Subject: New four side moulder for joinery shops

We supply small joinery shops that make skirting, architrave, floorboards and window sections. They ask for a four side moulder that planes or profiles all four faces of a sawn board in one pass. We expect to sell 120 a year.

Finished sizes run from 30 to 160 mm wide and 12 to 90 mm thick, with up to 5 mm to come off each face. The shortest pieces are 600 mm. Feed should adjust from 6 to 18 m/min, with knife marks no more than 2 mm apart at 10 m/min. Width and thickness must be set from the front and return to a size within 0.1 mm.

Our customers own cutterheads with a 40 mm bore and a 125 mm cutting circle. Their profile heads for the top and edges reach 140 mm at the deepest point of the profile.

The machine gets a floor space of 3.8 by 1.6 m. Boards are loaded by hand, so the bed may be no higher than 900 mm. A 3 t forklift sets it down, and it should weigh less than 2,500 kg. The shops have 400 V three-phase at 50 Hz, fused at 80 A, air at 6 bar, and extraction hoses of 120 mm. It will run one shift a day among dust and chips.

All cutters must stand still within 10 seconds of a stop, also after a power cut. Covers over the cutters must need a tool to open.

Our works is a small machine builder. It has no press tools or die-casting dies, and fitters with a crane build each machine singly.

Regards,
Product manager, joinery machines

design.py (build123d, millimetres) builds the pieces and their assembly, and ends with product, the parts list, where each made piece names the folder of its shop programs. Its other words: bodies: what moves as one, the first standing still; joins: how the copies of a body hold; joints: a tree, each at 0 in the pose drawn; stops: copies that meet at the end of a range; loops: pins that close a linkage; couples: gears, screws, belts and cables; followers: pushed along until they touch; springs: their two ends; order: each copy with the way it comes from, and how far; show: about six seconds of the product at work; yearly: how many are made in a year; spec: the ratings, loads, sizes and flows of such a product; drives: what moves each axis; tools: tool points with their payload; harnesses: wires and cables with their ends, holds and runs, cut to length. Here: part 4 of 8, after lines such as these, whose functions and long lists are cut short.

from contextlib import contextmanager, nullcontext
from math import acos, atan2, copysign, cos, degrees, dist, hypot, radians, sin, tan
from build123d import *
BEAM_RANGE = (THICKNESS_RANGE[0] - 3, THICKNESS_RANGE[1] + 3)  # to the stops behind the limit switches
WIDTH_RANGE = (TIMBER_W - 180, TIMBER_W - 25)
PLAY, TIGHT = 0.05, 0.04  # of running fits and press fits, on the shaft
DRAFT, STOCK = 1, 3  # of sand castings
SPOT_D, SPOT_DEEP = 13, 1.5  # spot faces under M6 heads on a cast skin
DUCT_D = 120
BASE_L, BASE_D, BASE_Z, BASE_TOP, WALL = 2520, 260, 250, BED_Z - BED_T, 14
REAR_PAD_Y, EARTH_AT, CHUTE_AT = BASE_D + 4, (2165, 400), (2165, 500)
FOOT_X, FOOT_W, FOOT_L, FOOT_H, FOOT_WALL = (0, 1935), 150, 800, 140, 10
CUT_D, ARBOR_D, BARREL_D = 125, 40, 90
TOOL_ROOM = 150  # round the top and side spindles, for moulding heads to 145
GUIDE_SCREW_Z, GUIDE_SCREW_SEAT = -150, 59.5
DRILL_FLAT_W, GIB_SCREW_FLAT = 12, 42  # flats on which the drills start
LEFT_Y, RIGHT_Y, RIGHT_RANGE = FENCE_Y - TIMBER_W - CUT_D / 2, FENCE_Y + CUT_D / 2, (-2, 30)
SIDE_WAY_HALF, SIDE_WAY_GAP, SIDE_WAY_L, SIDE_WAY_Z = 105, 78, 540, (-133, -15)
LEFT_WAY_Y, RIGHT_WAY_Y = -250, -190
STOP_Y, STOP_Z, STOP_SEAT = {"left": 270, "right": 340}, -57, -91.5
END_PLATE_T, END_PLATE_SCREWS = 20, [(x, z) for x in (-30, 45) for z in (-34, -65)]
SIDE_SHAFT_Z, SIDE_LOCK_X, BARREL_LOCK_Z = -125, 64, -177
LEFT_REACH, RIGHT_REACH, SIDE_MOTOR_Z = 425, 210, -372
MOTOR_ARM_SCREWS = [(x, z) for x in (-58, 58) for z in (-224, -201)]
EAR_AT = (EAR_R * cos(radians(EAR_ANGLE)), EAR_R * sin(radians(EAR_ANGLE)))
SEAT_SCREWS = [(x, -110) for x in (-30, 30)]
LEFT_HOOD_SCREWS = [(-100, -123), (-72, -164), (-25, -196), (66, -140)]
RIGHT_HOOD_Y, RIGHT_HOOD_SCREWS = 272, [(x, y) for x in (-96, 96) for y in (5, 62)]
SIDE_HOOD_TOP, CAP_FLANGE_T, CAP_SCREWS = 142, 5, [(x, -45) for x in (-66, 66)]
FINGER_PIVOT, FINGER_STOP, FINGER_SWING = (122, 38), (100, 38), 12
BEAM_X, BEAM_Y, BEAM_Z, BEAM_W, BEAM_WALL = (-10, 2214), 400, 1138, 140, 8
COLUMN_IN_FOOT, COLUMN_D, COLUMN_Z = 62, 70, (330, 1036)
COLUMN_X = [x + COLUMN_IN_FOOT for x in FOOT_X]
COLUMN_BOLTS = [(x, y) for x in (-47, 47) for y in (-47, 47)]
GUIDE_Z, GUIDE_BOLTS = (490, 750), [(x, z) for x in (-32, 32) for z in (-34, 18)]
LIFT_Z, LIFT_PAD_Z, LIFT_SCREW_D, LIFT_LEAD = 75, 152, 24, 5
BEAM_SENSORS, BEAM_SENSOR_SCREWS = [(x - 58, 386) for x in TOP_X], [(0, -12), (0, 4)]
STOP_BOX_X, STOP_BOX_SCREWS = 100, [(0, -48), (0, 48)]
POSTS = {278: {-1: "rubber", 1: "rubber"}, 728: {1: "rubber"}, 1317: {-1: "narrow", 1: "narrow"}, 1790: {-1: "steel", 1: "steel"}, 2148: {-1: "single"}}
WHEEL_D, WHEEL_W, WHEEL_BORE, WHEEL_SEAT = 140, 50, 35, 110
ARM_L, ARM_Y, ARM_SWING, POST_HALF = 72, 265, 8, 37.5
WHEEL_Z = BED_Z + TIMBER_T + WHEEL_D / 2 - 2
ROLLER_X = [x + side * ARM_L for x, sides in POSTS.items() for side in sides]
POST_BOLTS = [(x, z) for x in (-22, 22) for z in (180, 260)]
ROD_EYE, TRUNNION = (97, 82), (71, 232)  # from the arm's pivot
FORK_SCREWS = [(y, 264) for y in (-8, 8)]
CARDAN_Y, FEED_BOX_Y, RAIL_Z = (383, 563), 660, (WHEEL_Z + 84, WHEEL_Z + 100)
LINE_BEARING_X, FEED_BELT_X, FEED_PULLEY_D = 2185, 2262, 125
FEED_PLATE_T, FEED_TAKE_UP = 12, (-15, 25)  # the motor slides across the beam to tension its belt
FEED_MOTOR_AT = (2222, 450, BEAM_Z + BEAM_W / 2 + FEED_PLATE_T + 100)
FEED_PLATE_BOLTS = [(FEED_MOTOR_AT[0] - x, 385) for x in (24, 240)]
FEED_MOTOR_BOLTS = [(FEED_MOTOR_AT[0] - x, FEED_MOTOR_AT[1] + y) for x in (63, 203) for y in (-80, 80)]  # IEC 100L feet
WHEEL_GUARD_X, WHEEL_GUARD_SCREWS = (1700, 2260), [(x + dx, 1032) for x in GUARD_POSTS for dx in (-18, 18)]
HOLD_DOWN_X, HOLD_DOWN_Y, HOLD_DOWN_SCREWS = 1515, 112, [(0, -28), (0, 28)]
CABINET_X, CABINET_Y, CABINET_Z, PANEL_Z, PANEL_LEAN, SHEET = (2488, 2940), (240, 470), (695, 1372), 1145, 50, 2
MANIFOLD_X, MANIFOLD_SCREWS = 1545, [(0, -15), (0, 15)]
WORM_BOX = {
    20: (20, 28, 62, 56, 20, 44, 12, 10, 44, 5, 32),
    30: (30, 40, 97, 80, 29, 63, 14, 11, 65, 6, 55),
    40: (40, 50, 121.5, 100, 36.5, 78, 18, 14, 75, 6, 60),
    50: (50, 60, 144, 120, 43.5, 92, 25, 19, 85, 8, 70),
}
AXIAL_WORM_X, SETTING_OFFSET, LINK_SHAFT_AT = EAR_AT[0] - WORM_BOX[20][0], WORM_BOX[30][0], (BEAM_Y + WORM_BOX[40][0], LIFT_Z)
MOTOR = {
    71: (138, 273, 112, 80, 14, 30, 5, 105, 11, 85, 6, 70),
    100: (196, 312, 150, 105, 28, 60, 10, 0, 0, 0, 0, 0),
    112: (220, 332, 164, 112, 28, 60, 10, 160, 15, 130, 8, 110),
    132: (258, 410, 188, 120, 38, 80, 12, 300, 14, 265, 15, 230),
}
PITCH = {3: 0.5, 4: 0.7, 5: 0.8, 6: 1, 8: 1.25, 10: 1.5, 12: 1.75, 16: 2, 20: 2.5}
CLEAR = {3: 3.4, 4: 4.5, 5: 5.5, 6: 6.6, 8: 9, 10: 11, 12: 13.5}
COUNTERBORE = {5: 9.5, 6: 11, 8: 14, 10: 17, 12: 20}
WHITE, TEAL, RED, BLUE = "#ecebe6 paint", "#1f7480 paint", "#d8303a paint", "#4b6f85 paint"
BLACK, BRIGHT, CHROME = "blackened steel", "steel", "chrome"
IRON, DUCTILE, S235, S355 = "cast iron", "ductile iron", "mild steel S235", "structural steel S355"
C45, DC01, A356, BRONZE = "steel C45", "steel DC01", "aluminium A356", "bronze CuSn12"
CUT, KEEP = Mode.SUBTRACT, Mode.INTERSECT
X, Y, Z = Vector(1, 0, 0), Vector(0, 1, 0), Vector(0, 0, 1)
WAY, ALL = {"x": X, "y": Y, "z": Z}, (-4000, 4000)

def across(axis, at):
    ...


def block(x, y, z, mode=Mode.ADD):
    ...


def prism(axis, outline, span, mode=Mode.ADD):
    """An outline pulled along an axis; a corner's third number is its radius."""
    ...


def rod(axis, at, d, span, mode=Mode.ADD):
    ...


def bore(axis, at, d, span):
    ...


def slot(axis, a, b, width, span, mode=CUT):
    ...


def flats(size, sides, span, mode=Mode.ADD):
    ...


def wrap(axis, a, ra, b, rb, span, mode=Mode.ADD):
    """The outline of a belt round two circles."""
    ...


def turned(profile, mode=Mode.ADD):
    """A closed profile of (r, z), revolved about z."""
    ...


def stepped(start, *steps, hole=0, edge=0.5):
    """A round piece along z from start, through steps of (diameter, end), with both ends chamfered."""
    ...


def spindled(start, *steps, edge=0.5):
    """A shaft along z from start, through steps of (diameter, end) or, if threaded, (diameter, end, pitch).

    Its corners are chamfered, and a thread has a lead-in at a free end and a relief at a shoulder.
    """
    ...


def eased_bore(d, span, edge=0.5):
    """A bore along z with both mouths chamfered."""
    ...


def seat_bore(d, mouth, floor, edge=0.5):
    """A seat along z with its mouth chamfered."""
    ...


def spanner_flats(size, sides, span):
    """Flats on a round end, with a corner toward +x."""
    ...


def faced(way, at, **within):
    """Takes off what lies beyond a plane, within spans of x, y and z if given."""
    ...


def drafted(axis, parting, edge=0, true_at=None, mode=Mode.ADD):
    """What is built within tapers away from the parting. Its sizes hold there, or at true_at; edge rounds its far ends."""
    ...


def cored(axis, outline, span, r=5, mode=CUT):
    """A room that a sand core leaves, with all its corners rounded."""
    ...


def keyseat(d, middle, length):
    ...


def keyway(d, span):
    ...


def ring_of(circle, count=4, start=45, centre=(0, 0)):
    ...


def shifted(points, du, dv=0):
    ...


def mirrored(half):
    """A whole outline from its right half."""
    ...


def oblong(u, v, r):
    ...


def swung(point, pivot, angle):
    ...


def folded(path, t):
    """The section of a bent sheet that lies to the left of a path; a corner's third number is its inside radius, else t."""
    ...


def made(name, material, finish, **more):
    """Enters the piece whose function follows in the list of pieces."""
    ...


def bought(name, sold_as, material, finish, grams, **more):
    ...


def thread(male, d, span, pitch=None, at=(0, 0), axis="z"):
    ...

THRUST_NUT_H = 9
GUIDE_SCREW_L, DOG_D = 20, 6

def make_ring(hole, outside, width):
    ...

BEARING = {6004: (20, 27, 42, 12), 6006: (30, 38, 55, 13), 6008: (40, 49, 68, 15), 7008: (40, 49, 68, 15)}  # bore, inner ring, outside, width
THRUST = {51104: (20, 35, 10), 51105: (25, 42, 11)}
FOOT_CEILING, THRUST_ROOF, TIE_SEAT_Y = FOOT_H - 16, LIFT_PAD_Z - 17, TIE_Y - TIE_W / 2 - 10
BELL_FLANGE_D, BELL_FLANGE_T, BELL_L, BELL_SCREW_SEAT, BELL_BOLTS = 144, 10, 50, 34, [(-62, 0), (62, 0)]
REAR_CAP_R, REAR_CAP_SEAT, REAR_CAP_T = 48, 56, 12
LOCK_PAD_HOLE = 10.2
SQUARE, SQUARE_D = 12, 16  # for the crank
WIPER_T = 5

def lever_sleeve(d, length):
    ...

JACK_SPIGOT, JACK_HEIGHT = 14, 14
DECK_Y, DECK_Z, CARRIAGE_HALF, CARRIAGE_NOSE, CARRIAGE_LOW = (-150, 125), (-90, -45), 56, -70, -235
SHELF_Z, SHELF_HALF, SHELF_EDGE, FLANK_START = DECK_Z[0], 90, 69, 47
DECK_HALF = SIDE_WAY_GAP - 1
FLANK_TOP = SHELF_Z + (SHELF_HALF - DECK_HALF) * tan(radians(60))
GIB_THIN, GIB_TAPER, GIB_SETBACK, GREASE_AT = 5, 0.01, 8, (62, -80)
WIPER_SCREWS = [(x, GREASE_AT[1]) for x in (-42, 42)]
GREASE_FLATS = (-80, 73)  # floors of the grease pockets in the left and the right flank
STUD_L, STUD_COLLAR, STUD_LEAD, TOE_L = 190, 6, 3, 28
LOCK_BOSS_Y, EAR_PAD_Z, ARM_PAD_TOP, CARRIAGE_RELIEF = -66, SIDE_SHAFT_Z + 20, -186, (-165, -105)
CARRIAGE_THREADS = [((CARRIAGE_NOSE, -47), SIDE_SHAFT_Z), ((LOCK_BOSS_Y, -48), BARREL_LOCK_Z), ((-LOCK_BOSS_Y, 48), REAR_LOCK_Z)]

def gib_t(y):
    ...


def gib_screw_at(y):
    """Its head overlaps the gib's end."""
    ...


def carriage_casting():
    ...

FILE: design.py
@made("Carriage", IRON, "#35302e paint", threads=[thread(False, 12, span, at=(0, z), axis="y") for span, z in CARRIAGE_THREADS])
def make_carriage():
    """Holds a side barrel. Its right flank tapers to take the gib"""
    (front, back), top = DECK_Y, DECK_Z[1]
    side = [(SHELF_HALF - PLAY, SHELF_Z), (SHELF_HALF + 20, SHELF_Z), (SHELF_HALF + 20, top), (DECK_HALF - PLAY, top), (DECK_HALF - PLAY, FLANK_TOP)]
    with BuildPart() as carriage:
        add(carriage_casting())
        block(ALL, DECK_Y, (CARRIAGE_LOW, top), KEEP)
        for span in ((-ALL[1], -DECK_HALF), (SHELF_EDGE, ALL[1])):
            block(span, DECK_Y, (SHELF_Z - 10, SHELF_Z), CUT)
        prism("y", [(-x, z) for x, z in side], DECK_Y, CUT)
        with BuildSketch(across("y", front - 1)):
            Polygon(*shifted(side, -gib_t(front - 1)), align=None)
        extrude(amount=back - front + 2, dir=(-GIB_TAPER, 1, 0), mode=CUT)
        for y, travel in ((LEFT_WAY_Y + STOP_Y["left"] - LEFT_Y, WIDTH_RANGE), (RIGHT_WAY_Y + STOP_Y["right"] - RIGHT_Y, RIGHT_RANGE)):
            slot("x", (y - travel[0], STOP_Z), (y - travel[1], STOP_Z), DOG_D, (-DECK_HALF, DOG_D - DECK_HALF))  # the grooves' ends are the stops
        for y, way in ((front, 1), (back, -1)):
            bore("y", gib_screw_at(y), 17, sorted((y, y + way * (GIB_SETBACK + 4))))
            bore("y", gib_screw_at(y), 5, sorted((y, y + way * (GIB_SETBACK + 24))))
            bore("y", WIPER_SCREWS, 5, sorted((y, y + way * 12)))

        # grease runs from the nipple at the rear to both flanks
        bore("y", (0, GREASE_AT[1]), 6, (back - 10, back))
        bore("y", (0, GREASE_AT[1]), 5, (GREASE_AT[0], back))
        bore("x", GREASE_AT, 10, ALL)
        for x in GREASE_FLATS:
            slot("x", GREASE_AT, (GREASE_AT[0], FLANK_TOP), DRILL_FLAT_W, sorted((x, copysign(SHELF_HALF, x))))

        bore("z", (0, 0), BARREL_D, ALL)
        bore("z", EAR_AT, 12, (SIDE_SHAFT_Z, 0))
        block((-DECK_HALF, 10), (58, back), (SIDE_SHAFT_Z, EAR_PAD_Z), CUT)
        bore("z", EAR_AT, 32, (SIDE_SHAFT_Z, EAR_PAD_Z + 2 + PLAY))  # worm box 020
        bore("z", ring_of(44, 2, centre=EAR_AT), CLEAR[5], (SIDE_SHAFT_Z, 0))
        bore("z", ring_of(44, 2, centre=EAR_AT), COUNTERBORE[5], (SIDE_SHAFT_Z + 42, 0))
        bore("y", (0, SIDE_SHAFT_Z), 30, (CARRIAGE_NOSE - 10, CARRIAGE_NOSE))
        bore("y", (0, SIDE_SHAFT_Z), 12, (CARRIAGE_NOSE, 0))
        for (mouth, end), z in CARRIAGE_THREADS[1:]:
            bore("y", (0, z), LOCK_PAD_HOLE, sorted((end, 0)))
            bore("y", (0, z), 12, sorted((mouth, end)))
        bore("x", (0, GUIDE_SCREW_Z), 8, (0, DECK_HALF))
        bore("x", (0, GUIDE_SCREW_Z), 16, (GUIDE_SCREW_SEAT, DECK_HALF))
        faced(Y, CARRIAGE_HALF, z=(CARRIAGE_LOW, ARM_PAD_TOP))
        bore("y", MOTOR_ARM_SCREWS, 10, (CARRIAGE_HALF - 22, CARRIAGE_HALF))
        bore("z", SEAT_SCREWS, 10, (top - 22, top))
        bore("z", SEAT_SCREWS, 8, ALL)
    return carriage.part


def carriage_gib_section(t):
    return [(x - PLAY - shift, z) for x, z, shift in ((SHELF_HALF, SHELF_Z, t), (SHELF_HALF, SHELF_Z, 0), (DECK_HALF, FLANK_TOP, 0), (DECK_HALF, FLANK_TOP, t))]


def gib_grease_hole():
    """Its middle; it stands square to the flank."""
    y, z = GREASE_AT
    return Plane((SHELF_HALF - (z - SHELF_Z) * tan(radians(30)) - gib_t(y) / 2, y, z), z_dir=(cos(radians(30)), 0, sin(radians(30))))


@made("Carriage gib", C45, BRIGHT)
def make_carriage_gib():
    """A taper gib, set by a screw at each end"""
    with BuildPart() as gib:
        for y in (DECK_Y[0] + GIB_SETBACK, DECK_Y[1] - GIB_SETBACK):
            with BuildSketch(across("y", y)):
                Polygon(*carriage_gib_section(gib_t(y)), align=None)
        loft(ruled=True)
        with Locations(gib_grease_hole()):
            Cylinder(2, 2 * GIB_THIN, mode=CUT)
    return gib.part


@made("Carriage wiper", "rubber PU", "#c9a227 rubber")
def make_carriage_wiper():
    """Sweeps the shelves and flanks"""
    span = (0, WIPER_T)
    with BuildPart() as wiper:
        prism("y", mirrored([(SHELF_HALF, SHELF_Z), (DECK_HALF, FLANK_TOP)]), span)
        bore("y", WIPER_SCREWS, CLEAR[5], span)
        bore("y", (0, GREASE_AT[1]), 10, span)
    return wiper.part


@made("Carriage screw", C45, BRIGHT, threads=[thread(True, 12, (-3.5, -20)), thread(True, 14, (STUD_COLLAR + 6, STUD_L), STUD_LEAD)])
def make_carriage_screw():
    """Tr14x3, fast in the carriage"""
    with BuildPart() as screw:
        spindled(-20, (12, 0, PITCH[12]), (20, STUD_COLLAR), (14, STUD_L, STUD_LEAD))
        spanner_flats(17, 2, (0, STUD_COLLAR))
    return screw.part


LEFT_SLEEVE_L = LEFT_Y + WIDTH_RANGE[0] + CARRIAGE_NOSE - STUD_COLLAR - LEFT_WAY_Y - 1
RIGHT_SLEEVE_L = RIGHT_Y + RIGHT_RANGE[1] + CARRIAGE_NOSE - RIGHT_WAY_Y - STUD_L + 35
SLEEVE_NUT_D, SLEEVE_NUT_L, CRANK_Z = 20, 30, (END_PLATE_T + 46, END_PLATE_T + 66)


def setting_sleeve(length, deep):
    """Turns a carriage's nut. z = 0 behind the end plate; the hook brakes its flange."""
    with BuildPart() as sleeve:
        spindled(-length, (26, -8), (64, 0), (20 - PLAY, CRANK_Z[0]), (SQUARE_D, CRANK_Z[1]))
        spanner_flats(SQUARE, 4, (CRANK_Z[0] + 2, CRANK_Z[1]))
        seat_bore(SLEEVE_NUT_D, -length, SLEEVE_NUT_L - length)
        bore("z", (0, 0), 15, (-length, deep - length))
    return sleeve.part


@made("Left setting sleeve", C45, BLACK)
def make_left_setting_sleeve():
    return setting_sleeve(LEFT_SLEEVE_L, STUD_L - STUD_COLLAR + 1)


@made("Right setting sleeve", C45, BLACK)
def make_right_setting_sleeve():
    return setting_sleeve(RIGHT_SLEEVE_L, 75)


@made("Sleeve nut", BRONZE, "bronze", threads=[thread(False, 14, (0, SLEEVE_NUT_L), STUD_LEAD)])
def make_sleeve_nut():
    """Tr14x3"""
    with BuildPart() as nut:
        stepped(0, (SLEEVE_NUT_D + TIGHT, SLEEVE_NUT_L), hole=14)
    return nut.part


AXIAL_PIN_Z, AXIAL_BAR_Z = -5, (-480, -10, 12)


@made("Axial shaft", C45, BLACK)
def make_axial_shaft():
    with BuildPart() as shaft:
        spindled(AXIAL_BAR_Z[1], (26, -PLAY), (20 - PLAY, CRANK_Z[0]), (SQUARE_D, CRANK_Z[1]))
        spanner_flats(SQUARE, 4, (CRANK_Z[0] + 2, CRANK_Z[1]))
        bore("z", (0, 0), 10, (AXIAL_BAR_Z[1], AXIAL_BAR_Z[2] + 2))
        bore("y", (0, AXIAL_PIN_Z), 4, (-13, 13))
    return shaft.part


@made("Axial bar", C45, BRIGHT)
def make_axial_bar():
    """Pinned in the axial shaft; the left spindle's worm slides on its hexagon"""
    with BuildPart() as bar:
        flats(10, 6, AXIAL_BAR_Z[:2])
        stepped(AXIAL_BAR_Z[1] - 1, (10 - PLAY, AXIAL_BAR_Z[2]))
        bore("y", (0, AXIAL_PIN_Z), 4, (-5, 5))
    return bar.part


def end_plate(half, low, shafts):
    span = (-END_PLATE_T, 0)
    with BuildPart() as plate:
        prism("y", mirrored([(half, low, 4), (half, SIDE_WAY_Z[1], 22)]), span)
        bore("y", [(x, SIDE_SHAFT_Z) for x in shafts], 20, span)
        bore("y", [(x, SIDE_SHAFT_Z + 30) for x in shafts], 6, (span[0], span[0] + 8))
        bore("y", (SIDE_LOCK_X, SIDE_SHAFT_Z), 12.2, span)
        bore("y", END_PLATE_SCREWS, CLEAR[10], span)
        bore("y", END_PLATE_SCREWS, COUNTERBORE[10], (span[0], -9))
    return plate.part


@made("Left end plate", S235, "#85817d paint")
def make_left_end_plate():
    return end_plate(SIDE_WAY_HALF, -162, (0, AXIAL_WORM_X))


@made("Right end plate", S235, "#85817d paint")
def make_right_end_plate():
    return end_plate(95, -145, (0,))


@made("Hook bolt", C45, BLACK, threads=[thread(True, 12, (58, 81))])
def make_hook_bolt():
    """z = 0 behind the end plate; left-hand thread."""
    with BuildPart() as bolt:
        spindled(-TOE_L, (15.5, 3 - TOE_L), (12 + TIGHT, -8), (12 - PLAY, 58), (12, 81, PITCH[12]))
    return bolt.part


@made("Hook", C45, BLACK)
def make_hook():
    """Its toe lies on the sleeve's flange and its heel on the end plate"""
    heel = SIDE_WAY_GAP - SIDE_LOCK_X - 0.1
    with BuildPart() as hook:
        prism("y", [(-48, -TOE_L), (heel, -TOE_L), (heel, 0), (9, 0), (9, -8), (-48, -8)], (-10, 10))
        bore("z", (0, 0), 12, (-TOE_L, 0))
        bore("z", (0, 0), 16, (-TOE_L, 3 - TOE_L))
    return hook.part


@made("Long lever sleeve", C45, BLACK)
def make_long_lever_sleeve():
    return lever_sleeve(22, 45)


@made("Barrel lock rod", C45, BLACK, threads=[thread(True, 12, (0, 24))])
def make_barrel_lock_rod():
    with BuildPart() as bar:
        spindled(0, (12, 24, PITCH[12]), (12, 200), (8 - PLAY, 211))
        bore("x", (0, 204), 3, (-4, 4))
    return bar.part


ARM_HALF, ARM_WALL, ARM_TOP, ARM_NECK, ARM_ROOT = 100, 9, -292, 114, CARRIAGE_HALF + 14
ARM_JACK, ARM_SLOT, PAN_SCREW = 102, 4, (88, -282)


def belt_cover_screws(reach):
    return [(x, y) for x in (-86, 86) for y in (ARM_NECK + 22, reach + 86)]


def dust_holes(reach):
    return [(x, y) for y in sorted({ARM_NECK + 11, reach - 85, reach + 75}) for x in (-72, 72)]


def motor_arm_pattern(reach):
    front, low, top, end = CARRIAGE_HALF - STOCK - 2, SIDE_MOTOR_Z - STOCK - 2, ARM_TOP + STOCK + 2, reach + ARM_HALF + 4
    with BuildPart() as pattern:
        with drafted("x", 0, 3):
            prism("x", [(front, low), (end, low), (end, top), (ARM_NECK - 1, top), (ARM_NECK - 1, -188), (front, -188)], (-ARM_HALF, ARM_HALF))
    return pattern.part


def motor_arm_casting(reach):
    inside, floor = (ARM_WALL - ARM_HALF, ARM_HALF - ARM_WALL), SIDE_MOTOR_Z + 12
    with BuildPart() as casting:
        add(motor_arm_pattern(reach))
        cored("x", [(20, floor), (reach + inside[1] + 2, floor, 6), (reach + inside[1] + 2, -160), (ARM_ROOT + STOCK, -160), (ARM_ROOT + STOCK, -237, 1), (20, -237)], inside, 3)
        wrap("z", (0, 0), REAR_CAP_R + 4, EAR_AT, 18, (SIDE_MOTOR_Z - 10, floor), CUT)  # the rear cap passes here
        faced(Z, -190)
        rod("z", belt_cover_screws(reach), 18, (ARM_TOP - 16, ARM_TOP + STOCK))
    return casting.part


def motor_arm(reach):
    """A trough round the belt. It carries a side motor (IEC 112 B14) on slots that tension the belt"""
    seat = (SIDE_MOTOR_Z, SIDE_MOTOR_Z + 12)
    with BuildPart() as arm:
        add(motor_arm_casting(reach))
        block(ALL, (CARRIAGE_HALF, ALL[1]), (seat[0], 0), KEEP)
        faced(Z, ARM_TOP, y=(ARM_NECK, ALL[1]))
        prism("z", oblong((-78, 78), (ARM_ROOT, ARM_NECK), 11), (-240, -180), CUT)
        slot("z", (0, reach - ARM_SLOT), (0, reach + ARM_SLOT), 110, (seat[0], seat[0] + 4))
        slot("z", (0, reach - ARM_SLOT), (0, reach + ARM_SLOT), 70, seat)
        for x, y in ring_of(130, centre=(0, reach)):
            slot("z", (x, y - ARM_SLOT), (x, y + ARM_SLOT), CLEAR[8], seat)
            slot("z", (x, y - ARM_SLOT), (x, y + ARM_SLOT), 17, (seat[0] + 8, seat[1]))
        bore("z", (0, reach - ARM_JACK), JACK_SPIGOT, seat)
        bore("z", dust_holes(reach), 8, seat)
        bore("y", MOTOR_ARM_SCREWS, CLEAR[10], (CARRIAGE_HALF, ARM_ROOT))
        bore("z", belt_cover_screws(reach), 5, (ARM_TOP - 16, ARM_TOP))
        bore("x", PAN_SCREW, 5, ALL)
    return arm.part


@made("Left motor arm", DUCTILE, WHITE)
def make_left_motor_arm():
    return motor_arm(LEFT_REACH)


@made("Right motor arm", DUCTILE, WHITE)
def make_right_motor_arm():
    return motor_arm(RIGHT_REACH)


def belt_cover(reach):
    """The lid of a motor arm"""
    with BuildPart() as cover:
        prism("x", folded([(ARM_NECK + 1, -190), (ARM_NECK + 1, ARM_TOP), (reach + ARM_HALF + 2, ARM_TOP)], SHEET), (-ARM_HALF, ARM_HALF))
        bore("z", belt_cover_screws(reach), CLEAR[5], (ARM_TOP, ARM_TOP + SHEET))
    return cover.part


@made("Left belt cover", DC01, WHITE)
def make_left_belt_cover():
    return belt_cover(LEFT_REACH)


@made("Right belt cover", DC01, WHITE)
def make_right_belt_cover():
    return belt_cover(RIGHT_REACH)


@made("Pulley pan", DC01, WHITE)
def make_pulley_pan():
    """Guards a side spindle's pulley from below and in front"""
    low, top, front, back = -414, -268, -REAR_CAP_R - 5, 124
    with BuildPart() as pan:
        prism("y", folded(mirrored([(-ARM_HALF - SHEET, top), (-ARM_HALF - SHEET, low)]), SHEET), (front + 7, back - 7))
        prism("x", folded([(front, top), (front, low), (back, low), (back, SIDE_MOTOR_Z)], SHEET), (SHEET - ARM_HALF, ARM_HALF - SHEET))
        prism("y", oblong((-11, 11), (low + 16, 0), 2), (back - SHEET, back), CUT)  # the jack passes here
        bore("x", PAN_SCREW, CLEAR[5], ALL)
    return pan.part


SEAT_Z, FINGER_SPRING, FINGER_TOP = (6, 14), (94, 36), 60
SEAT_LUG, SEAT_LUG_TOP = ((FINGER_SPRING[0] - 10, FINGER_SPRING[0] + 22), (-20, -6)), 48


def hood_seat_casting():
    room = TOOL_ROOM / 2
    with BuildPart() as casting:
        with drafted("z", SEAT_Z[0]):
            prism("z", [(-112, 48, 4), (-112, -135, 15), (-55, -206, 25), (30, -206, 25), (100, -140, 15), (136, -30, 15), (136, 48, 5), (room, 48, 4), (room, -room, 68), (-room, -room, 68), (-room, 48, 4)], (SEAT_Z[0], SEAT_Z[1] + STOCK))
        with drafted("z", SEAT_Z[0]):
            prism("z", oblong((-50, 50), (-140, -80), 10), (DECK_Z[1] - STOCK, SEAT_Z[0]))
            prism("z", oblong(*[(a - STOCK, b + STOCK) for a, b in SEAT_LUG], 4), (SEAT_Z[1], SEAT_LUG_TOP))
        fillet([line for line in casting.edges() if abs(line.center().Z - SEAT_Z[0]) < 0.01 and abs(line.center().X) < 51 and -141 < line.center().Y < -79], 4)
    return casting.part


@made("Hood seat", DUCTILE, "#4a4644 paint")
def make_hood_seat():
    """Rises from the left carriage through the bed's slot."""
    with BuildPart() as seat:
        add(hood_seat_casting())
        block(ALL, (-204, ALL[1]), (DECK_Z[1], SEAT_Z[1]), KEEP)
        prism("z", oblong(*SEAT_LUG, 2), (SEAT_Z[1], SEAT_LUG_TOP))  # seat of the finger's spring
        bore("y", FINGER_SPRING, 13, (-10, -6))
        bore("z", SEAT_SCREWS, CLEAR[10], (DECK_Z[1], SEAT_Z[1]))
        bore("z", SEAT_SCREWS, COUNTERBORE[10], (DECK_Z[1] + 14, SEAT_Z[1]))
        bore("z", LEFT_HOOD_SCREWS + [FINGER_STOP], 6, SEAT_Z)
        bore("z", FINGER_PIVOT, 10, SEAT_Z)
    return seat.part

@made("Side chipbreaker", C45, BLACK)
def make_side_chipbreaker():
    """It bears on its toe through its whole swing, and gives 11 mm."""
    face, span = CUT_D / 2, (SEAT_Z[1] + 0.1, FINGER_TOP)
    with BuildPart() as finger:
        prism("z", [(63, face), (63, face - 3), (80, 30), (134, 27, 8), (134, 48, 4), (69, face, 10)], span)
        bore("z", FINGER_PIVOT, 12, span)
        slot("z", FINGER_STOP, swung(FINGER_STOP, FINGER_PIVOT, -FINGER_SWING), 6.1, (span[0], 27))
        bore("y", FINGER_SPRING, 14, (26, 34))
    return finger.part


@made("Side chipbreaker pin", C45, BRIGHT)
def make_side_chipbreaker_pin():
    with BuildPart() as pin:
        spindled(SEAT_Z[0], (10 + TIGHT, SEAT_Z[1]), (12 - PLAY, FINGER_TOP + 0.1), (18, FINGER_TOP + 5))
    return pin.part


LEFT_DUCT, HOOD_ROOF = Location((-4, -122, SEAT_Z[1]), (9, 0, 0)), SIDE_HOOD_TOP - 8
LEFT_HOOD_FOOT, RIGHT_HOOD_FOOT = SEAT_Z[1] + 5, SIDE_WAY_Z[1] + 8
LEFT_HOOD_MIDDLE, FOOT_SEAT_D = (0, -90), 50  # a side cutter faces the feet, as the outlet leans over one of them


def beyond_foot(foot, by):
    return tuple(c + by * (c - middle) / dist(foot, LEFT_HOOD_MIDDLE) for c, middle in zip(foot, LEFT_HOOD_MIDDLE))


def left_hood_pattern():
    low = SEAT_Z[1]
    with BuildPart() as pattern:
        with drafted("z", low, 3):
            prism("z", [(-109, 58, 6), (-109, -98, 8), (-50, -161, 8), (45, -156, 8), (83, -80, 8), (83, 58, 6)], (low, SIDE_HOOD_TOP))
        with Locations(LEFT_DUCT):
            Cylinder(DUCT_D / 2, 350)
        for foot in LEFT_HOOD_SCREWS:
            with drafted("z", low):
                slot("z", foot, LEFT_HOOD_MIDDLE, 16, (low, LEFT_HOOD_FOOT + SPOT_DEEP), Mode.ADD)
        faced(-Z, low)
    return pattern.part


def left_hood_casting():
    with BuildPart() as casting:
        add(left_hood_pattern())
        cored("z", [(-130, 80), (-130, 46), (-102, 46, 2), (-102, -95), (-47, -154), (41, -149), (76, -78), (76, 46, 2), (110, 46), (110, 80)], (0, HOOD_ROOF), 3)
        prism("x", oblong((18, 80), (0, FINGER_TOP + 3), 3), (70, 90), CUT)  # the chipbreaker swings here
        with Locations(LEFT_DUCT):
            Cylinder(DUCT_D / 2 - 5, 360, mode=CUT)
        slot("z", (0, 0), (0, 100), CUT_D + 6, (HOOD_ROOF - 5, SIDE_HOOD_TOP))
        rod("z", CAP_SCREWS, 16, (HOOD_ROOF - 6, SIDE_HOOD_TOP))
    return casting.part


@made("Left hood", A356, WHITE)
def make_left_hood():
    with BuildPart() as hood:
        add(left_hood_casting())
        for foot in LEFT_HOOD_SCREWS:
            bore("z", beyond_foot(foot, (FOOT_SEAT_D - SPOT_D) / 2), FOOT_SEAT_D, (LEFT_HOOD_FOOT, LEFT_HOOD_FOOT + STOCK))
        bore("z", LEFT_HOOD_SCREWS, CLEAR[6], (SEAT_Z[1], LEFT_HOOD_FOOT))
        bore("z", CAP_SCREWS, 6, (HOOD_ROOF - 6, SIDE_HOOD_TOP))
    return hood.part


RIGHT_DUCT_AT, RIGHT_DUCT_END, RIGHT_CAP_SCREWS = (0, 70), 170, [(x, -y) for x, y in CAP_SCREWS]


def right_hood_pattern():
    low = SIDE_WAY_Z[1] - STOCK - 1
    with BuildPart() as pattern:
        with drafted("x", 0):
            prism("z", mirrored([(85, -70), (85, 80, 10), (65, 100)]), (low, SIDE_HOOD_TOP + STOCK + 1))
        with drafted("x", 0):
            block((-104, 104), (-7, 75), (low, RIGHT_HOOD_FOOT + 3))
            rod("y", RIGHT_DUCT_AT, DUCT_D, (90, RIGHT_DUCT_END))
    return pattern.part


def right_hood_casting():
    with BuildPart() as casting:
        add(right_hood_pattern())
        cored("z", mirrored([(80, -90), (80, 77), (63, 94)]), (-40, HOOD_ROOF), 3)
        prism("x", [(-90, -40), (BASE_D + 2 - RIGHT_HOOD_Y, -40), (BASE_D + 2 - RIGHT_HOOD_Y, 7), (-44, 7), (-44, HOOD_ROOF, 4), (-90, HOOD_ROOF)], ALL, CUT)  # clears the bed plate and the fences
        bore("y", RIGHT_DUCT_AT, DUCT_D - 10, (85, RIGHT_DUCT_END))
        slot("z", (0, 0), (0, -100), CUT_D + 6, (HOOD_ROOF - 5, SIDE_HOOD_TOP + 10))
        rod("z", RIGHT_CAP_SCREWS, 16, (HOOD_ROOF - 6, SIDE_HOOD_TOP))
    return casting.part


@made("Right hood", A356, WHITE)
def make_right_hood():
    """Stands on the right way, with its outlet to the rear"""
    with BuildPart() as hood:
        add(right_hood_casting())
        block(ALL, ALL, (SIDE_WAY_Z[1], SIDE_HOOD_TOP), KEEP)
        bore("z", RIGHT_HOOD_SCREWS, CLEAR[6], (SIDE_WAY_Z[1], RIGHT_HOOD_FOOT))
        bore("z", RIGHT_HOOD_SCREWS, 13, (RIGHT_HOOD_FOOT, 0))
        bore("z", RIGHT_CAP_SCREWS, 6, (HOOD_ROOF - 6, SIDE_HOOD_TOP))
    return hood.part


def hood_cap_casting():
    with BuildPart() as casting:
        with drafted("z", 0):
            prism("z", mirrored([(76, -74, 26), (76, 58.5, 4)]), (0, CAP_FLANGE_T))
        with drafted("z", 0, 4):
            prism("z", mirrored([(56, -56, 55), (56, 58, 7)]), (0, 52))
        with drafted("z", 0, 3, mode=CUT):
            prism("z", mirrored([(51, -51, 50), (51, 53, 5)]), (0, 47))
    return casting.part


@made("Hood cap", A356, RED)
def make_hood_cap():
    with BuildPart() as cap:
        add(hood_cap_casting())
        bore("z", CAP_SCREWS, CLEAR[6], (0, CAP_FLANGE_T))
        bore("z", CAP_SCREWS, SPOT_D, (CAP_FLANGE_T - SPOT_DEEP, CAP_FLANGE_T))
    return cap.part


# ---------------------------------------------------------------- Beam and lift

BEAM_BOTTOM, BEAM_TOP = BEAM_Z - BEAM_W / 2, BEAM_Z + BEAM_W / 2
BEAM_FRONT, BEAM_BACK = BEAM_Y - BEAM_W / 2, BEAM_Y + BEAM_W / 2
GUIDE_PAD_Y = (REAR_PAD_Y - BEAM_Y, REAR_PAD_Y - BEAM_Y + 16)
GUIDE_BOSS = {"Lower": (88, (-25, 25)), "Upper": (100, (80, 128))}
GUIDE_BOLT_SEATS = [oblong(sorted((side * 17, side * 70)), (GUIDE_PAD_Y[1], GUIDE_PAD_Y[1] + 24), 6.5) for side in (-1, 1)]


def column_guide_pattern(which):
    """Origin on the column's axis."""
    (wall, seat), (d, boss) = GUIDE_PAD_Y, GUIDE_BOSS[which]
    with BuildPart() as pattern:
        with drafted("x", 0):
            block((-48, 48), (wall - STOCK - 1, seat + STOCK), (-50, 48))
        with drafted("x", 0):
            web = [(-40, 58), (-40, 80), (-70, 80)] if which == "Upper" else [(-36, -22), (-36, 22)]
            prism("x", [(wall, -46), (seat + STOCK + 2, -46), *web, (seat + STOCK + 2, 44), (wall, 44)], (-16, 16))
        with drafted("x", 0):
            rod("z", (0, 0), d, boss)
        if which == "Upper":
            with drafted("x", 0):
                rod("z", (0, 0), 96, (56, 84))
                block((-48, 48), (-72, 0), (56, 84))
    return pattern.part


def column_guide_casting(which):
    with BuildPart() as casting:
        add(column_guide_pattern(which))
        bore("z", (0, 0), COLUMN_D - 7, ALL)
    return casting.part


def guide_nipple(which):
    d, boss = GUIDE_BOSS[which]
    return d / 2 - 2, sum(boss) / 2


def column_guide(which):
    y, z = guide_nipple(which)
    with BuildPart() as guide:
        add(column_guide_casting(which))
        faced(-Y, GUIDE_PAD_Y[0])
        for outline in GUIDE_BOLT_SEATS:
            prism("z", outline, (-52, 50), CUT)
        bore("y", GUIDE_BOLTS, CLEAR[10], GUIDE_PAD_Y)
        bore("z", (0, 0), COLUMN_D, ALL)
        bore("y", (0, z), 6, (0, y))  # grease nipple
        bore("y", (0, z), 12, (y, ALL[1]))
    return guide.part


@made("Upper column guide", IRON, WHITE)
def make_upper_column_guide():
    return column_guide("Upper")


@made("Lower column guide", IRON, WHITE)
def make_lower_column_guide():
    """Steadies the column's lower end"""
    return column_guide("Lower")


COLUMN_BORE, COLUMN_SPIGOT, LIFT_NUT_D, LIFT_NUT_Z, LIFT_NUT_SCREWS = 38, 60, 40, (-12, 45), ring_of(55, 3, 90)


@made("Column", S355, CHROME)
def make_column():
    length = COLUMN_Z[1] - COLUMN_Z[0]
    with BuildPart() as column:
        stepped(0, (COLUMN_D - PLAY, length), (COLUMN_SPIGOT - 0.4, length + 10), hole=COLUMN_BORE, edge=1.5)
        seat_bore(LIFT_NUT_D, 0, LIFT_NUT_Z[1] + 1)
        bore("z", LIFT_NUT_SCREWS, 6, (0, 18))
    return column.part


@made("Column flange", S235, WHITE)
def make_column_flange():
    with BuildPart() as flange:
        prism("z", oblong((-60, 60), (-64, 64), 4), (0, 16))
        bore("z", (0, 0), COLUMN_SPIGOT, (0, 16))
        bore("z", COLUMN_BOLTS, CLEAR[10], (0, 16))
    return flange.part


@made("Beam pad", S235, WHITE)
def make_beam_pad():
    with BuildPart() as pad:
        prism("z", oblong((-70, 72), (-BEAM_W / 2, BEAM_W / 2), 3), (0, 16))
        bore("z", COLUMN_BOLTS, 10, (0, 16))
    return pad.part


@made("Lift nut", BRONZE, "bronze", threads=[thread(False, LIFT_SCREW_D, LIFT_NUT_Z, LIFT_LEAD)])
def make_lift_nut():
    with BuildPart() as nut:
        spindled(LIFT_NUT_Z[0], (68, 0), (LIFT_NUT_D - PLAY, LIFT_NUT_Z[1]))
        bore("z", (0, 0), LIFT_SCREW_D, LIFT_NUT_Z)  # Tr24x5
        bore("z", LIFT_NUT_SCREWS, CLEAR[6], LIFT_NUT_Z)
    return nut.part


LIFT_STOPS = [COLUMN_Z[0] - LIFT_PAD_Z + face + end for face, end in zip(LIFT_NUT_Z, BEAM_RANGE)]  # the column's nut runs between a shoulder and the stop nut
LIFT_SCREW_TIP, LIFT_SCREW_KEY = LIFT_STOPS[1] + 20, (18, LIFT_Z - LIFT_PAD_Z, 50)
THRUST_NUT_Z = THRUST_ROOF - THRUST[51105][2] - LIFT_PAD_Z
THRUST_THREAD = (THRUST_NUT_Z - THRUST_NUT_H - 0.5, THRUST_NUT_Z + 4)


@made("Lift screw", C45, BRIGHT, threads=[
    thread(True, LIFT_SCREW_D, (LIFT_STOPS[0] + 2 * LIFT_LEAD, LIFT_STOPS[1]), LIFT_LEAD), thread(True, 16, (LIFT_STOPS[1] + 4, LIFT_SCREW_TIP)), thread(True, 25, (THRUST_THREAD[0], THRUST_NUT_Z), 1.5)])
def make_lift_screw():
    """z = 0 on the foot's pad. One thrust bearing takes the beam's weight, the other the rollers' upward push"""
    with BuildPart() as screw:
        spindled(LIFT_SCREW_KEY[1] - 38, (18 - PLAY, THRUST_THREAD[0]), (25, THRUST_THREAD[1], 1.5), (25 - PLAY, 11), (42, 21), (34, LIFT_STOPS[0]),
                 (LIFT_SCREW_D, LIFT_STOPS[1], LIFT_LEAD), (16, LIFT_SCREW_TIP, PITCH[16]))
        keyseat(*LIFT_SCREW_KEY)
    return screw.part


LINK_SHAFT_X = (COLUMN_X[0] - 40, FOOT_X[1] + FOOT_W + 19)
LINK_SHAFT_KEYS = [(14, x, 40) for x in COLUMN_X] + [(14, LINK_SHAFT_X[1] - 12, 20)]


@made("Link shaft", C45, BRIGHT)
def make_link_shaft():
    with BuildPart() as shaft:
        stepped(LINK_SHAFT_X[0], (14, LINK_SHAFT_X[1]), edge=0.3)
        for sizes in LINK_SHAFT_KEYS:
            keyseat(*sizes)
    return shaft.part


@made("Link shaft guard", S235, TEAL)
def make_link_shaft_guard():
    """Lies in the bores of both feet, from one worm box to the other"""
    return make_ring(29.7, 33.7, COLUMN_X[1] - COLUMN_X[0] - WORM_BOX[40][3] - 1)


@made("Lift coupling", C45, BLACK)
def make_lift_coupling():
    with BuildPart() as sleeve:
        stepped(3, (30, 55), hole=14)
        keyway(14, (3, 55))
        bore("y", (0, 15), 6, (0, 15))
    return sleeve.part


@made("Lift motor bell", S235, TEAL)
def make_lift_motor_bell():
    """It comes off the foot with its motor, from outside"""
    with BuildPart() as bell:
        spindled(0, (BELL_FLANGE_D, BELL_FLANGE_T), (MOTOR[71][7], BELL_L))
        eased_bore(MOTOR[71][11], (0, BELL_L))  # IEC 71 B14
        bore("z", ring_of(MOTOR[71][9]), CLEAR[6], (0, BELL_L))
        bore("z", ring_of(MOTOR[71][9]), COUNTERBORE[6], (0, BELL_SCREW_SEAT))
        bore("z", BELL_BOLTS, CLEAR[8], (0, BELL_FLANGE_T))
    return bell.part


BEAM_CORNER = 16


@made("Beam", S235, WHITE)
def make_beam():
    half, inside = BEAM_W / 2, BEAM_W / 2 - BEAM_WALL
    with BuildPart() as beam:
        prism("x", oblong((-half, half), (-half, half), BEAM_CORNER), BEAM_X)
        prism("x", oblong((-inside, inside), (-inside, inside), BEAM_CORNER - BEAM_WALL), BEAM_X, CUT)
        bore("y", [p for x in POSTS for p in shifted(POST_BOLTS, x, WHEEL_Z - BEAM_Z)], CLEAR[12], (-half, half))
        bore("y", shifted(HOLD_DOWN_SCREWS, HOLD_DOWN_X), 8, (-half, 0))
        bore("y", shifted(MANIFOLD_SCREWS, MANIFOLD_X), 5, (0, half))
        bore("z", shifted(FEED_PLATE_BOLTS, 0, -BEAM_Y), 8, (0, half))
        bore("y", shifted(STOP_BOX_SCREWS, STOP_BOX_X), 5, (0, half))
        bore("z", [p for x, y in BEAM_SENSORS for p in shifted(BEAM_SENSOR_SCREWS, x, y - BEAM_Y)], 4, (-half, 0))
    return beam.part


@made("Beam cap", S235, WHITE)
def make_beam_cap():
    inside = BEAM_W / 2 - BEAM_WALL
    with BuildPart() as cap:
        prism("x", oblong((-inside, inside), (-inside, inside), BEAM_CORNER - BEAM_WALL), (0, 4))
    return cap.part


OUTRIGGER_EYE, OUTRIGGER_EYE_D, OUTRIGGER_TIE = (BEAM_BACK + 50, BEAM_Z), 40, (577, 1120)
HOSE_RAIL_X, HOSE_RAIL_D, HOSE_RAIL_AT = (210, 2160), 8, (OUTRIGGER_EYE[0] + OUTRIGGER_EYE_D / 2 - 2, BEAM_Z)


@made("Hose rail", S235, WHITE)
def make_hose_rail():
    """Lies in the outriggers' eyes; the air hoses are tied to it"""
    with BuildPart() as rail:
        rod("x", (0, 0), HOSE_RAIL_D, HOSE_RAIL_X)
    return rail.part


@made("Outrigger", S235, WHITE)
def make_outrigger():
    with BuildPart() as plate:
        prism("x", [(BEAM_BACK, BEAM_BOTTOM + BEAM_CORNER), (FEED_BOX_Y - 55, BEAM_BOTTOM + BEAM_CORNER, 30), (FEED_BOX_Y - 55, RAIL_Z[1]), (FEED_BOX_Y + 55, RAIL_Z[1]),
                    (FEED_BOX_Y + 55, BEAM_BOTTOM + 40, 20), (BEAM_BACK + 40, BEAM_TOP - BEAM_CORNER, 20), (BEAM_BACK, BEAM_TOP - BEAM_CORNER)], (-6, 6))
        bore("x", OUTRIGGER_EYE, OUTRIGGER_EYE_D, (-6, 6))  # for the hoses
        bore("x", HOSE_RAIL_AT, HOSE_RAIL_D, (-6, 6))
        bore("x", shifted([(-11, 0), (11, 0)], *OUTRIGGER_TIE), 12, (-6, 6))  # for a cable tie
    return plate.part


FEED_BOX_SCREWS = [(x, y) for x in (-40, 40) for y in (-35, 35)]  # worm box 050
LINE_BEARING_H, LINE_BEARING_BOLTS = 33.3, [(LINE_BEARING_X, y) for y in (-47.5, 47.5)]  # UCP 204
LINE_Z, LINE_D, RAIL_T = WHEEL_Z + WORM_BOX[50][0], WORM_BOX[50][7], 20
RAIL_SEATS = [(x + min(sides) * ARM_L - 62, x + max(sides) * ARM_L + 62) for x, sides in POSTS.items()]
LINE_BEARING_SEAT = (RAIL_SEATS[-1][1], BEAM_X[1])
SHAFT_GUARDS = {"Long shaft guard": 315, "Middle shaft guard": 200, "Short shaft guard": 85}


@made("Gearbox rail", S235, WHITE)
def make_gearbox_rail():
    with BuildPart() as rail:
        block((RAIL_SEATS[0][0], BEAM_X[1]), (-60, 60), (RAIL_Z[1] - RAIL_T, RAIL_Z[1]))
        for span in RAIL_SEATS:
            faced(-Z, RAIL_Z[0], x=span)
        bore("z", [p for x in ROLLER_X for p in shifted(FEED_BOX_SCREWS, x)], CLEAR[8], RAIL_Z)
        faced(-Z, LINE_Z + LINE_BEARING_H, x=LINE_BEARING_SEAT)
        bore("z", LINE_BEARING_BOLTS, 10, (LINE_Z, RAIL_Z[1]))
    return rail.part


def shaft_guard(name):
    """Welded under the rail; the line shaft runs through it."""
    span = (-SHAFT_GUARDS[name] / 2, SHAFT_GUARDS[name] / 2)
    with BuildPart() as guard:
        prism("x", oblong((-25, 25), (-50, 0), 6), span)
        prism("x", oblong((-22, 22), (-47, -3), 3), span, CUT)
    return guard.part


@made("Long shaft guard", S235, WHITE)
def make_long_shaft_guard():
    return shaft_guard("Long shaft guard")


@made("Middle shaft guard", S235, WHITE)
def make_middle_shaft_guard():
    return shaft_guard("Middle shaft guard")


@made("Short shaft guard", S235, WHITE)
def make_short_shaft_guard():
    return shaft_guard("Short shaft guard")


@made("Feed motor plate", S235, WHITE)
def make_feed_motor_plate():
    (x, y, _), span = FEED_MOTOR_AT, (0, FEED_PLATE_T)
    with BuildPart() as plate:
        prism("z", oblong((x - 254, x - 10), (y - 104, y + 104), 6), span)
        bore("z", FEED_MOTOR_BOLTS, 10, span)
        for u, v in FEED_PLATE_BOLTS:
            slot("z", *[(u, v - move) for move in FEED_TAKE_UP], CLEAR[8], span)
    return plate.part


FEED_GUARD_R, FEED_GUARD_H, FEED_GUARD_WALL, FEED_GUARD_PLATE_T = 92, 72, 5, 6
FEED_BELT_WAY = degrees(atan2(LINE_Z - FEED_MOTOR_AT[2], FEED_BOX_Y - FEED_MOTOR_AT[1]))
FEED_GUARD_SCREWS = [swung((FEED_MOTOR_AT[1] + along, FEED_MOTOR_AT[2] + off), FEED_MOTOR_AT[1:], FEED_BELT_WAY) for along, off in ((150, 20), (260, 0))]


def feed_guard_outline(inset, span):
    (y, z), r = FEED_MOTOR_AT[1:], FEED_GUARD_R - inset
    wrap("x", (y, z), r, (FEED_BOX_Y, LINE_Z), r, span)
    block(span, (y - r, y), (BEAM_TOP + inset, z))


@made("Feed guard plate", S235, RED)
def make_feed_guard_plate():
    (_, y, z), span = FEED_MOTOR_AT, (0, FEED_GUARD_PLATE_T)
    with BuildPart() as plate:
        feed_guard_outline(0, span)
        slot("x", *[(y + move, z) for move in FEED_TAKE_UP], 92, span)
        block(span, (FEED_BOX_Y - 64, FEED_BOX_Y + 64), (LINE_Z + 19, RAIL_Z[0] + 0.5), CUT)  # the pillow block passes here
        bore("x", (FEED_BOX_Y, LINE_Z), 64, span)
        bore("x", FEED_GUARD_SCREWS, 6, span)
    return plate.part


def feed_guard_casting():
    with BuildPart() as casting:
        with drafted("x", 0, 5):
            feed_guard_outline(0, (0, FEED_GUARD_H))
        with drafted("x", 0, 3, mode=CUT):
            feed_guard_outline(FEED_GUARD_WALL, (0, FEED_GUARD_H - FEED_GUARD_WALL))
        rod("x", FEED_GUARD_SCREWS, 15, (0, FEED_GUARD_H - 1))
    return casting.part


@made("Feed guard", A356, RED)
def make_feed_guard():
    with BuildPart() as guard:
        add(feed_guard_casting())
        bore("x", FEED_GUARD_SCREWS, CLEAR[6], (0, FEED_GUARD_H))
        bore("x", FEED_GUARD_SCREWS, SPOT_D, (FEED_GUARD_H - SPOT_DEEP, FEED_GUARD_H))
    return guard.part


VEE_RIM = FEED_PULLEY_D / 2 + 2.75
VEE_FLANK = [(VEE_RIM - 13.75, 1.7), (VEE_RIM, 6.45)]  # SPA


def vee_pulley_casting():
    with BuildPart() as casting:
        turned([(0, -30 - STOCK), (26 + STOCK, -30 - STOCK), (27 + STOCK, -10 - STOCK, 3), (VEE_RIM + STOCK, -10 - STOCK), (VEE_RIM + STOCK + 1, 10 + STOCK), (0, 10 + STOCK)])
    return casting.part


def vee_pulley(d):
    """z = 0 in the belt's plane."""
    with BuildPart() as pulley:
        spindled(-30, (52, -10), (2 * VEE_RIM, 10))
        turned([*VEE_FLANK, *[(r, -z) for r, z in reversed(VEE_FLANK)]], CUT)
        eased_bore(d, (-30, 10))
        keyway(d, (-30, 10))
        bore("y", (0, -20), 8, (0, 26))
    return pulley.part


@made("Feed motor pulley", IRON, BLACK)
def make_feed_motor_pulley():
    return vee_pulley(MOTOR[100][4])


@made("Line pulley", IRON, BLACK)
def make_line_pulley():
    return vee_pulley(LINE_D)


@bought("Feed belt", "V-belt SPA 1207", "rubber CR", "black rubber", 140)
def make_feed_belt():
    rim, centres = VEE_RIM, dist(FEED_MOTOR_AT[1:], (FEED_BOX_Y, LINE_Z))
    with BuildPart() as belt:
        with BuildLine() as path:
            CenterArc((0, 0), rim, 90, 180)
            Line((0, -rim), (centres, -rim))
            CenterArc((centres, 0), rim, -90, 180)
            Line((centres, rim), (0, rim))
        with BuildSketch(Plane.YZ):
            Polygon((rim, -6.45), (rim, 6.45), (rim - 10, 3), (rim - 10, -3), align=None)
        sweep(path=path.wire())
    return belt.part


LINE_PLAY = 0.04  # ground to f8, so that it slides through the worms
LINE_SHAFT_KEYS = [(LINE_D, x, 50) for x in ROLLER_X] + [(LINE_D, FEED_BELT_X - 10, 32)]


@made("Line shaft", C45, BRIGHT)
def make_line_shaft():
    with BuildPart() as shaft:
        stepped(ROLLER_X[0] - 60, (LINE_D - LINE_PLAY, FEED_BELT_X + 10), edge=0.3)
        for sizes in LINE_SHAFT_KEYS:
            keyseat(*sizes)
    return shaft.part


PILLOW_BLOCK = "pillow block UCP204-12, bore 3/4 in"


@bought("Line bearing housing", PILLOW_BLOCK, IRON, "green paint", 520)
def make_line_bearing_housing():
    with BuildPart() as housing:
        rod("z", (0, 0), 62, (-13, 13))
        block((20, LINE_BEARING_H), (-63, 63), (-19, 19))
        bore("z", (0, 0), 30.2, (-19, 19))
        bore("x", [(y, 0) for _, y in LINE_BEARING_BOLTS], 13, (20, LINE_BEARING_H))
    return housing.part


@bought("Line bearing ring", PILLOW_BLOCK, "bearing steel 100Cr6", BRIGHT, 110, threads=[thread(False, 5, (10, 15), at=(0, 16.5), axis="y")])
def make_line_bearing_ring():
    with BuildPart() as ring:
        stepped(-12, (30, 20), hole=19.05)
        bore("y", (0, 16.5), 5, (0, 15))
    return ring.part


# ---------------------------------------------------------------- Feed stations


POST_Y, POST_FOOT, POST_GAP = (-50, BEAM_FRONT - ARM_Y), 47, (-33, 33)
POST_SLOT = oblong(POST_GAP, (-50, POST_FOOT - 3), 10.5)
POST_WINDOWS = [oblong((-14, 14), z, 10) for z in ((72, 150), (202, 238))]  # the core's prints
ARM_PIN_SCREW, ARM_PIN_NECK = (0, (POST_Y[0] + POST_GAP[0]) / 2), 18  # a set screw from below, in the pin's groove
GUARD_POST_SCREWS = shifted(WHEEL_GUARD_SCREWS[-2:], -max(POSTS), -WHEEL_Z)


def post_pattern():
    """Origin on the arms' pivot, midway between its lugs."""
    (front, back), top = POST_Y, BEAM_TOP - WHEEL_Z - 2
    with BuildPart() as pattern:
        with drafted("x", 0, 3):
            prism("x", [(front, -22), (POST_GAP[0] + STOCK, -22), (POST_GAP[0] + STOCK, POST_FOOT), (POST_GAP[1] - STOCK, POST_FOOT), (POST_GAP[1] - STOCK, -22), (-front, -22), (-front, POST_FOOT),
                        (back + STOCK + 1, POST_FOOT), (back + STOCK + 1, top), (front, top)], (-POST_HALF, POST_HALF))
        prism("y", mirrored([(0.5, -22.5), (20, -20, 17), (30, POST_FOOT - 2), (POST_HALF + 1, POST_FOOT + 4), (POST_HALF + 1, top)]), ALL, KEEP)
    return pattern.part


def post_casting():
    with BuildPart() as casting:
        add(post_pattern())
        cored("x", oblong((-38, 35), (POST_FOOT + 14, 250), 8), (-25, 25))
        for window in POST_WINDOWS:
            prism("y", window, (30, ALL[1]), CUT)
    return casting.part


@made("Post", IRON, WHITE)
def make_post():
    back = POST_Y[1]
    with BuildPart() as post:
        add(post_casting())
        faced(Y, back)
        prism("x", POST_SLOT, ALL, CUT)
        bore("y", (0, 0), 20, ALL)
        bore("z", ARM_PIN_SCREW, 6, (ALL[0], 0))
        bore("y", POST_BOLTS, 12, (back - 25, back))
        for s in (-1, 1):
            bore("x", FORK_SCREWS, 6, sorted((s * POST_HALF, s * (POST_HALF - 15))))
    return post.part


@made("Guard post", IRON, WHITE)
def make_guard_post():
    """The post that also carries the wheel guard."""
    with BuildPart() as post:
        add(make_post())
        bore("y", GUARD_POST_SCREWS, 6, (POST_Y[0], 0))
    return post.part


ARM_PIN_SEAT = 19.99  # h6: a push fit, as the lug is grey iron


@made("Arm pin", C45, BRIGHT)
def make_arm_pin():
    with BuildPart() as pin:
        stepped(POST_Y[0], (20 - PLAY, ARM_PIN_SCREW[1] - 3.2), (ARM_PIN_NECK, ARM_PIN_SCREW[1] + 3.2), (20 - PLAY, POST_GAP[1]), (ARM_PIN_SEAT, -POST_Y[0]))
    return pin.part


ARM_HUB_Y = (0.1, POST_GAP[1] - 0.1)
ARM_HOUSING, ARM_HOUSING_D, ARM_SHOULDER, ARM_CORE = 70, 72, 55, 48
ARM_BUSH_D, ARM_BUSH_L = 23, 30


@made("Arm spacer", C45, BLACK)
def make_arm_spacer():
    with BuildPart() as spacer:
        stepped(ARM_HUB_Y[0], (32, ARM_HUB_Y[1]))
        eased_bore(20, ARM_HUB_Y)
    return spacer.part


def roller_arm_pattern():
    with BuildPart() as pattern:
        for at, d, span in (((ARM_L, 0), ARM_HOUSING_D, (-ARM_HOUSING, ARM_HOUSING)), ((0, 0), 41, ARM_HUB_Y)):
            with drafted("y", 0):
                rod("y", at, d, (span[0] - STOCK, span[1] + STOCK))
        with drafted("y", 0):
            prism("y", [(0, -17), (ARM_L, -22), (ARM_L, 22), (0, 17)], (-2, 28))
        with drafted("y", 0):
            wrap("y", (ARM_L, 0), 26, ROD_EYE, 11, (-8, 8))
    return pattern.part


def roller_arm_casting():
    with BuildPart() as casting:
        add(roller_arm_pattern())
        bore("y", (ARM_L, 0), ARM_CORE, ALL)
    return casting.part


@made("Roller arm", DUCTILE, WHITE)
def make_roller_arm():
    with BuildPart() as arm:
        add(roller_arm_casting())
        for side, hub in zip((-1, 1), ARM_HUB_Y):
            faced(Y * side, side * ARM_HOUSING)
            bore("y", (ARM_L, 0), BEARING[6006][2], sorted((side * ARM_SHOULDER, side * ARM_HOUSING)))  # housing seat 6006, H7
            bore("y", (0, 0), 46, sorted((hub, side * ARM_HOUSING)))
            bore("y", ROD_EYE, 34, sorted((side * 6, side * ARM_HOUSING)))
        bore("y", (0, 0), ARM_BUSH_D, ALL)  # H7 for a wrapped bush to ISO 3547
        bore("y", ROD_EYE, 10, ALL)
    return arm.part


ROLLER_JOURNAL, WHEEL_ARBOR = 30.01, WHEEL_BORE - 0.02  # k5 for bearings 6006, and g6
WHEEL_SHOULDER, NARROW_W, NARROW_SEAT = 72, 15, 9  # a narrow wheel's width, and its length on the shaft
WHEEL_KEY, NARROW_KEY_Z = (WHEEL_BORE, 143, 125), (69.5, WHEEL_SHOULDER + NARROW_SEAT - 0.5)


def roller_shaft(*front):
    """z = 0 midway between its bearings; the cardan is pinned to its rear end."""
    spindled(-97, (20 - PLAY, -68), (ROLLER_JOURNAL, 68), (38, WHEEL_SHOULDER), *front)
    bore("y", (0, -83), 6, (-10, 10))


@made("Long roller shaft", C45, BRIGHT, threads=[thread(True, 20, (WHEEL_SEAT + 109, WHEEL_SEAT + 140))])
def make_long_roller_shaft():
    with BuildPart() as shaft:
        roller_shaft((WHEEL_ARBOR, WHEEL_SEAT + 104), (20, WHEEL_SEAT + 140, PITCH[20]))
        keyseat(*WHEEL_KEY)
    return shaft.part
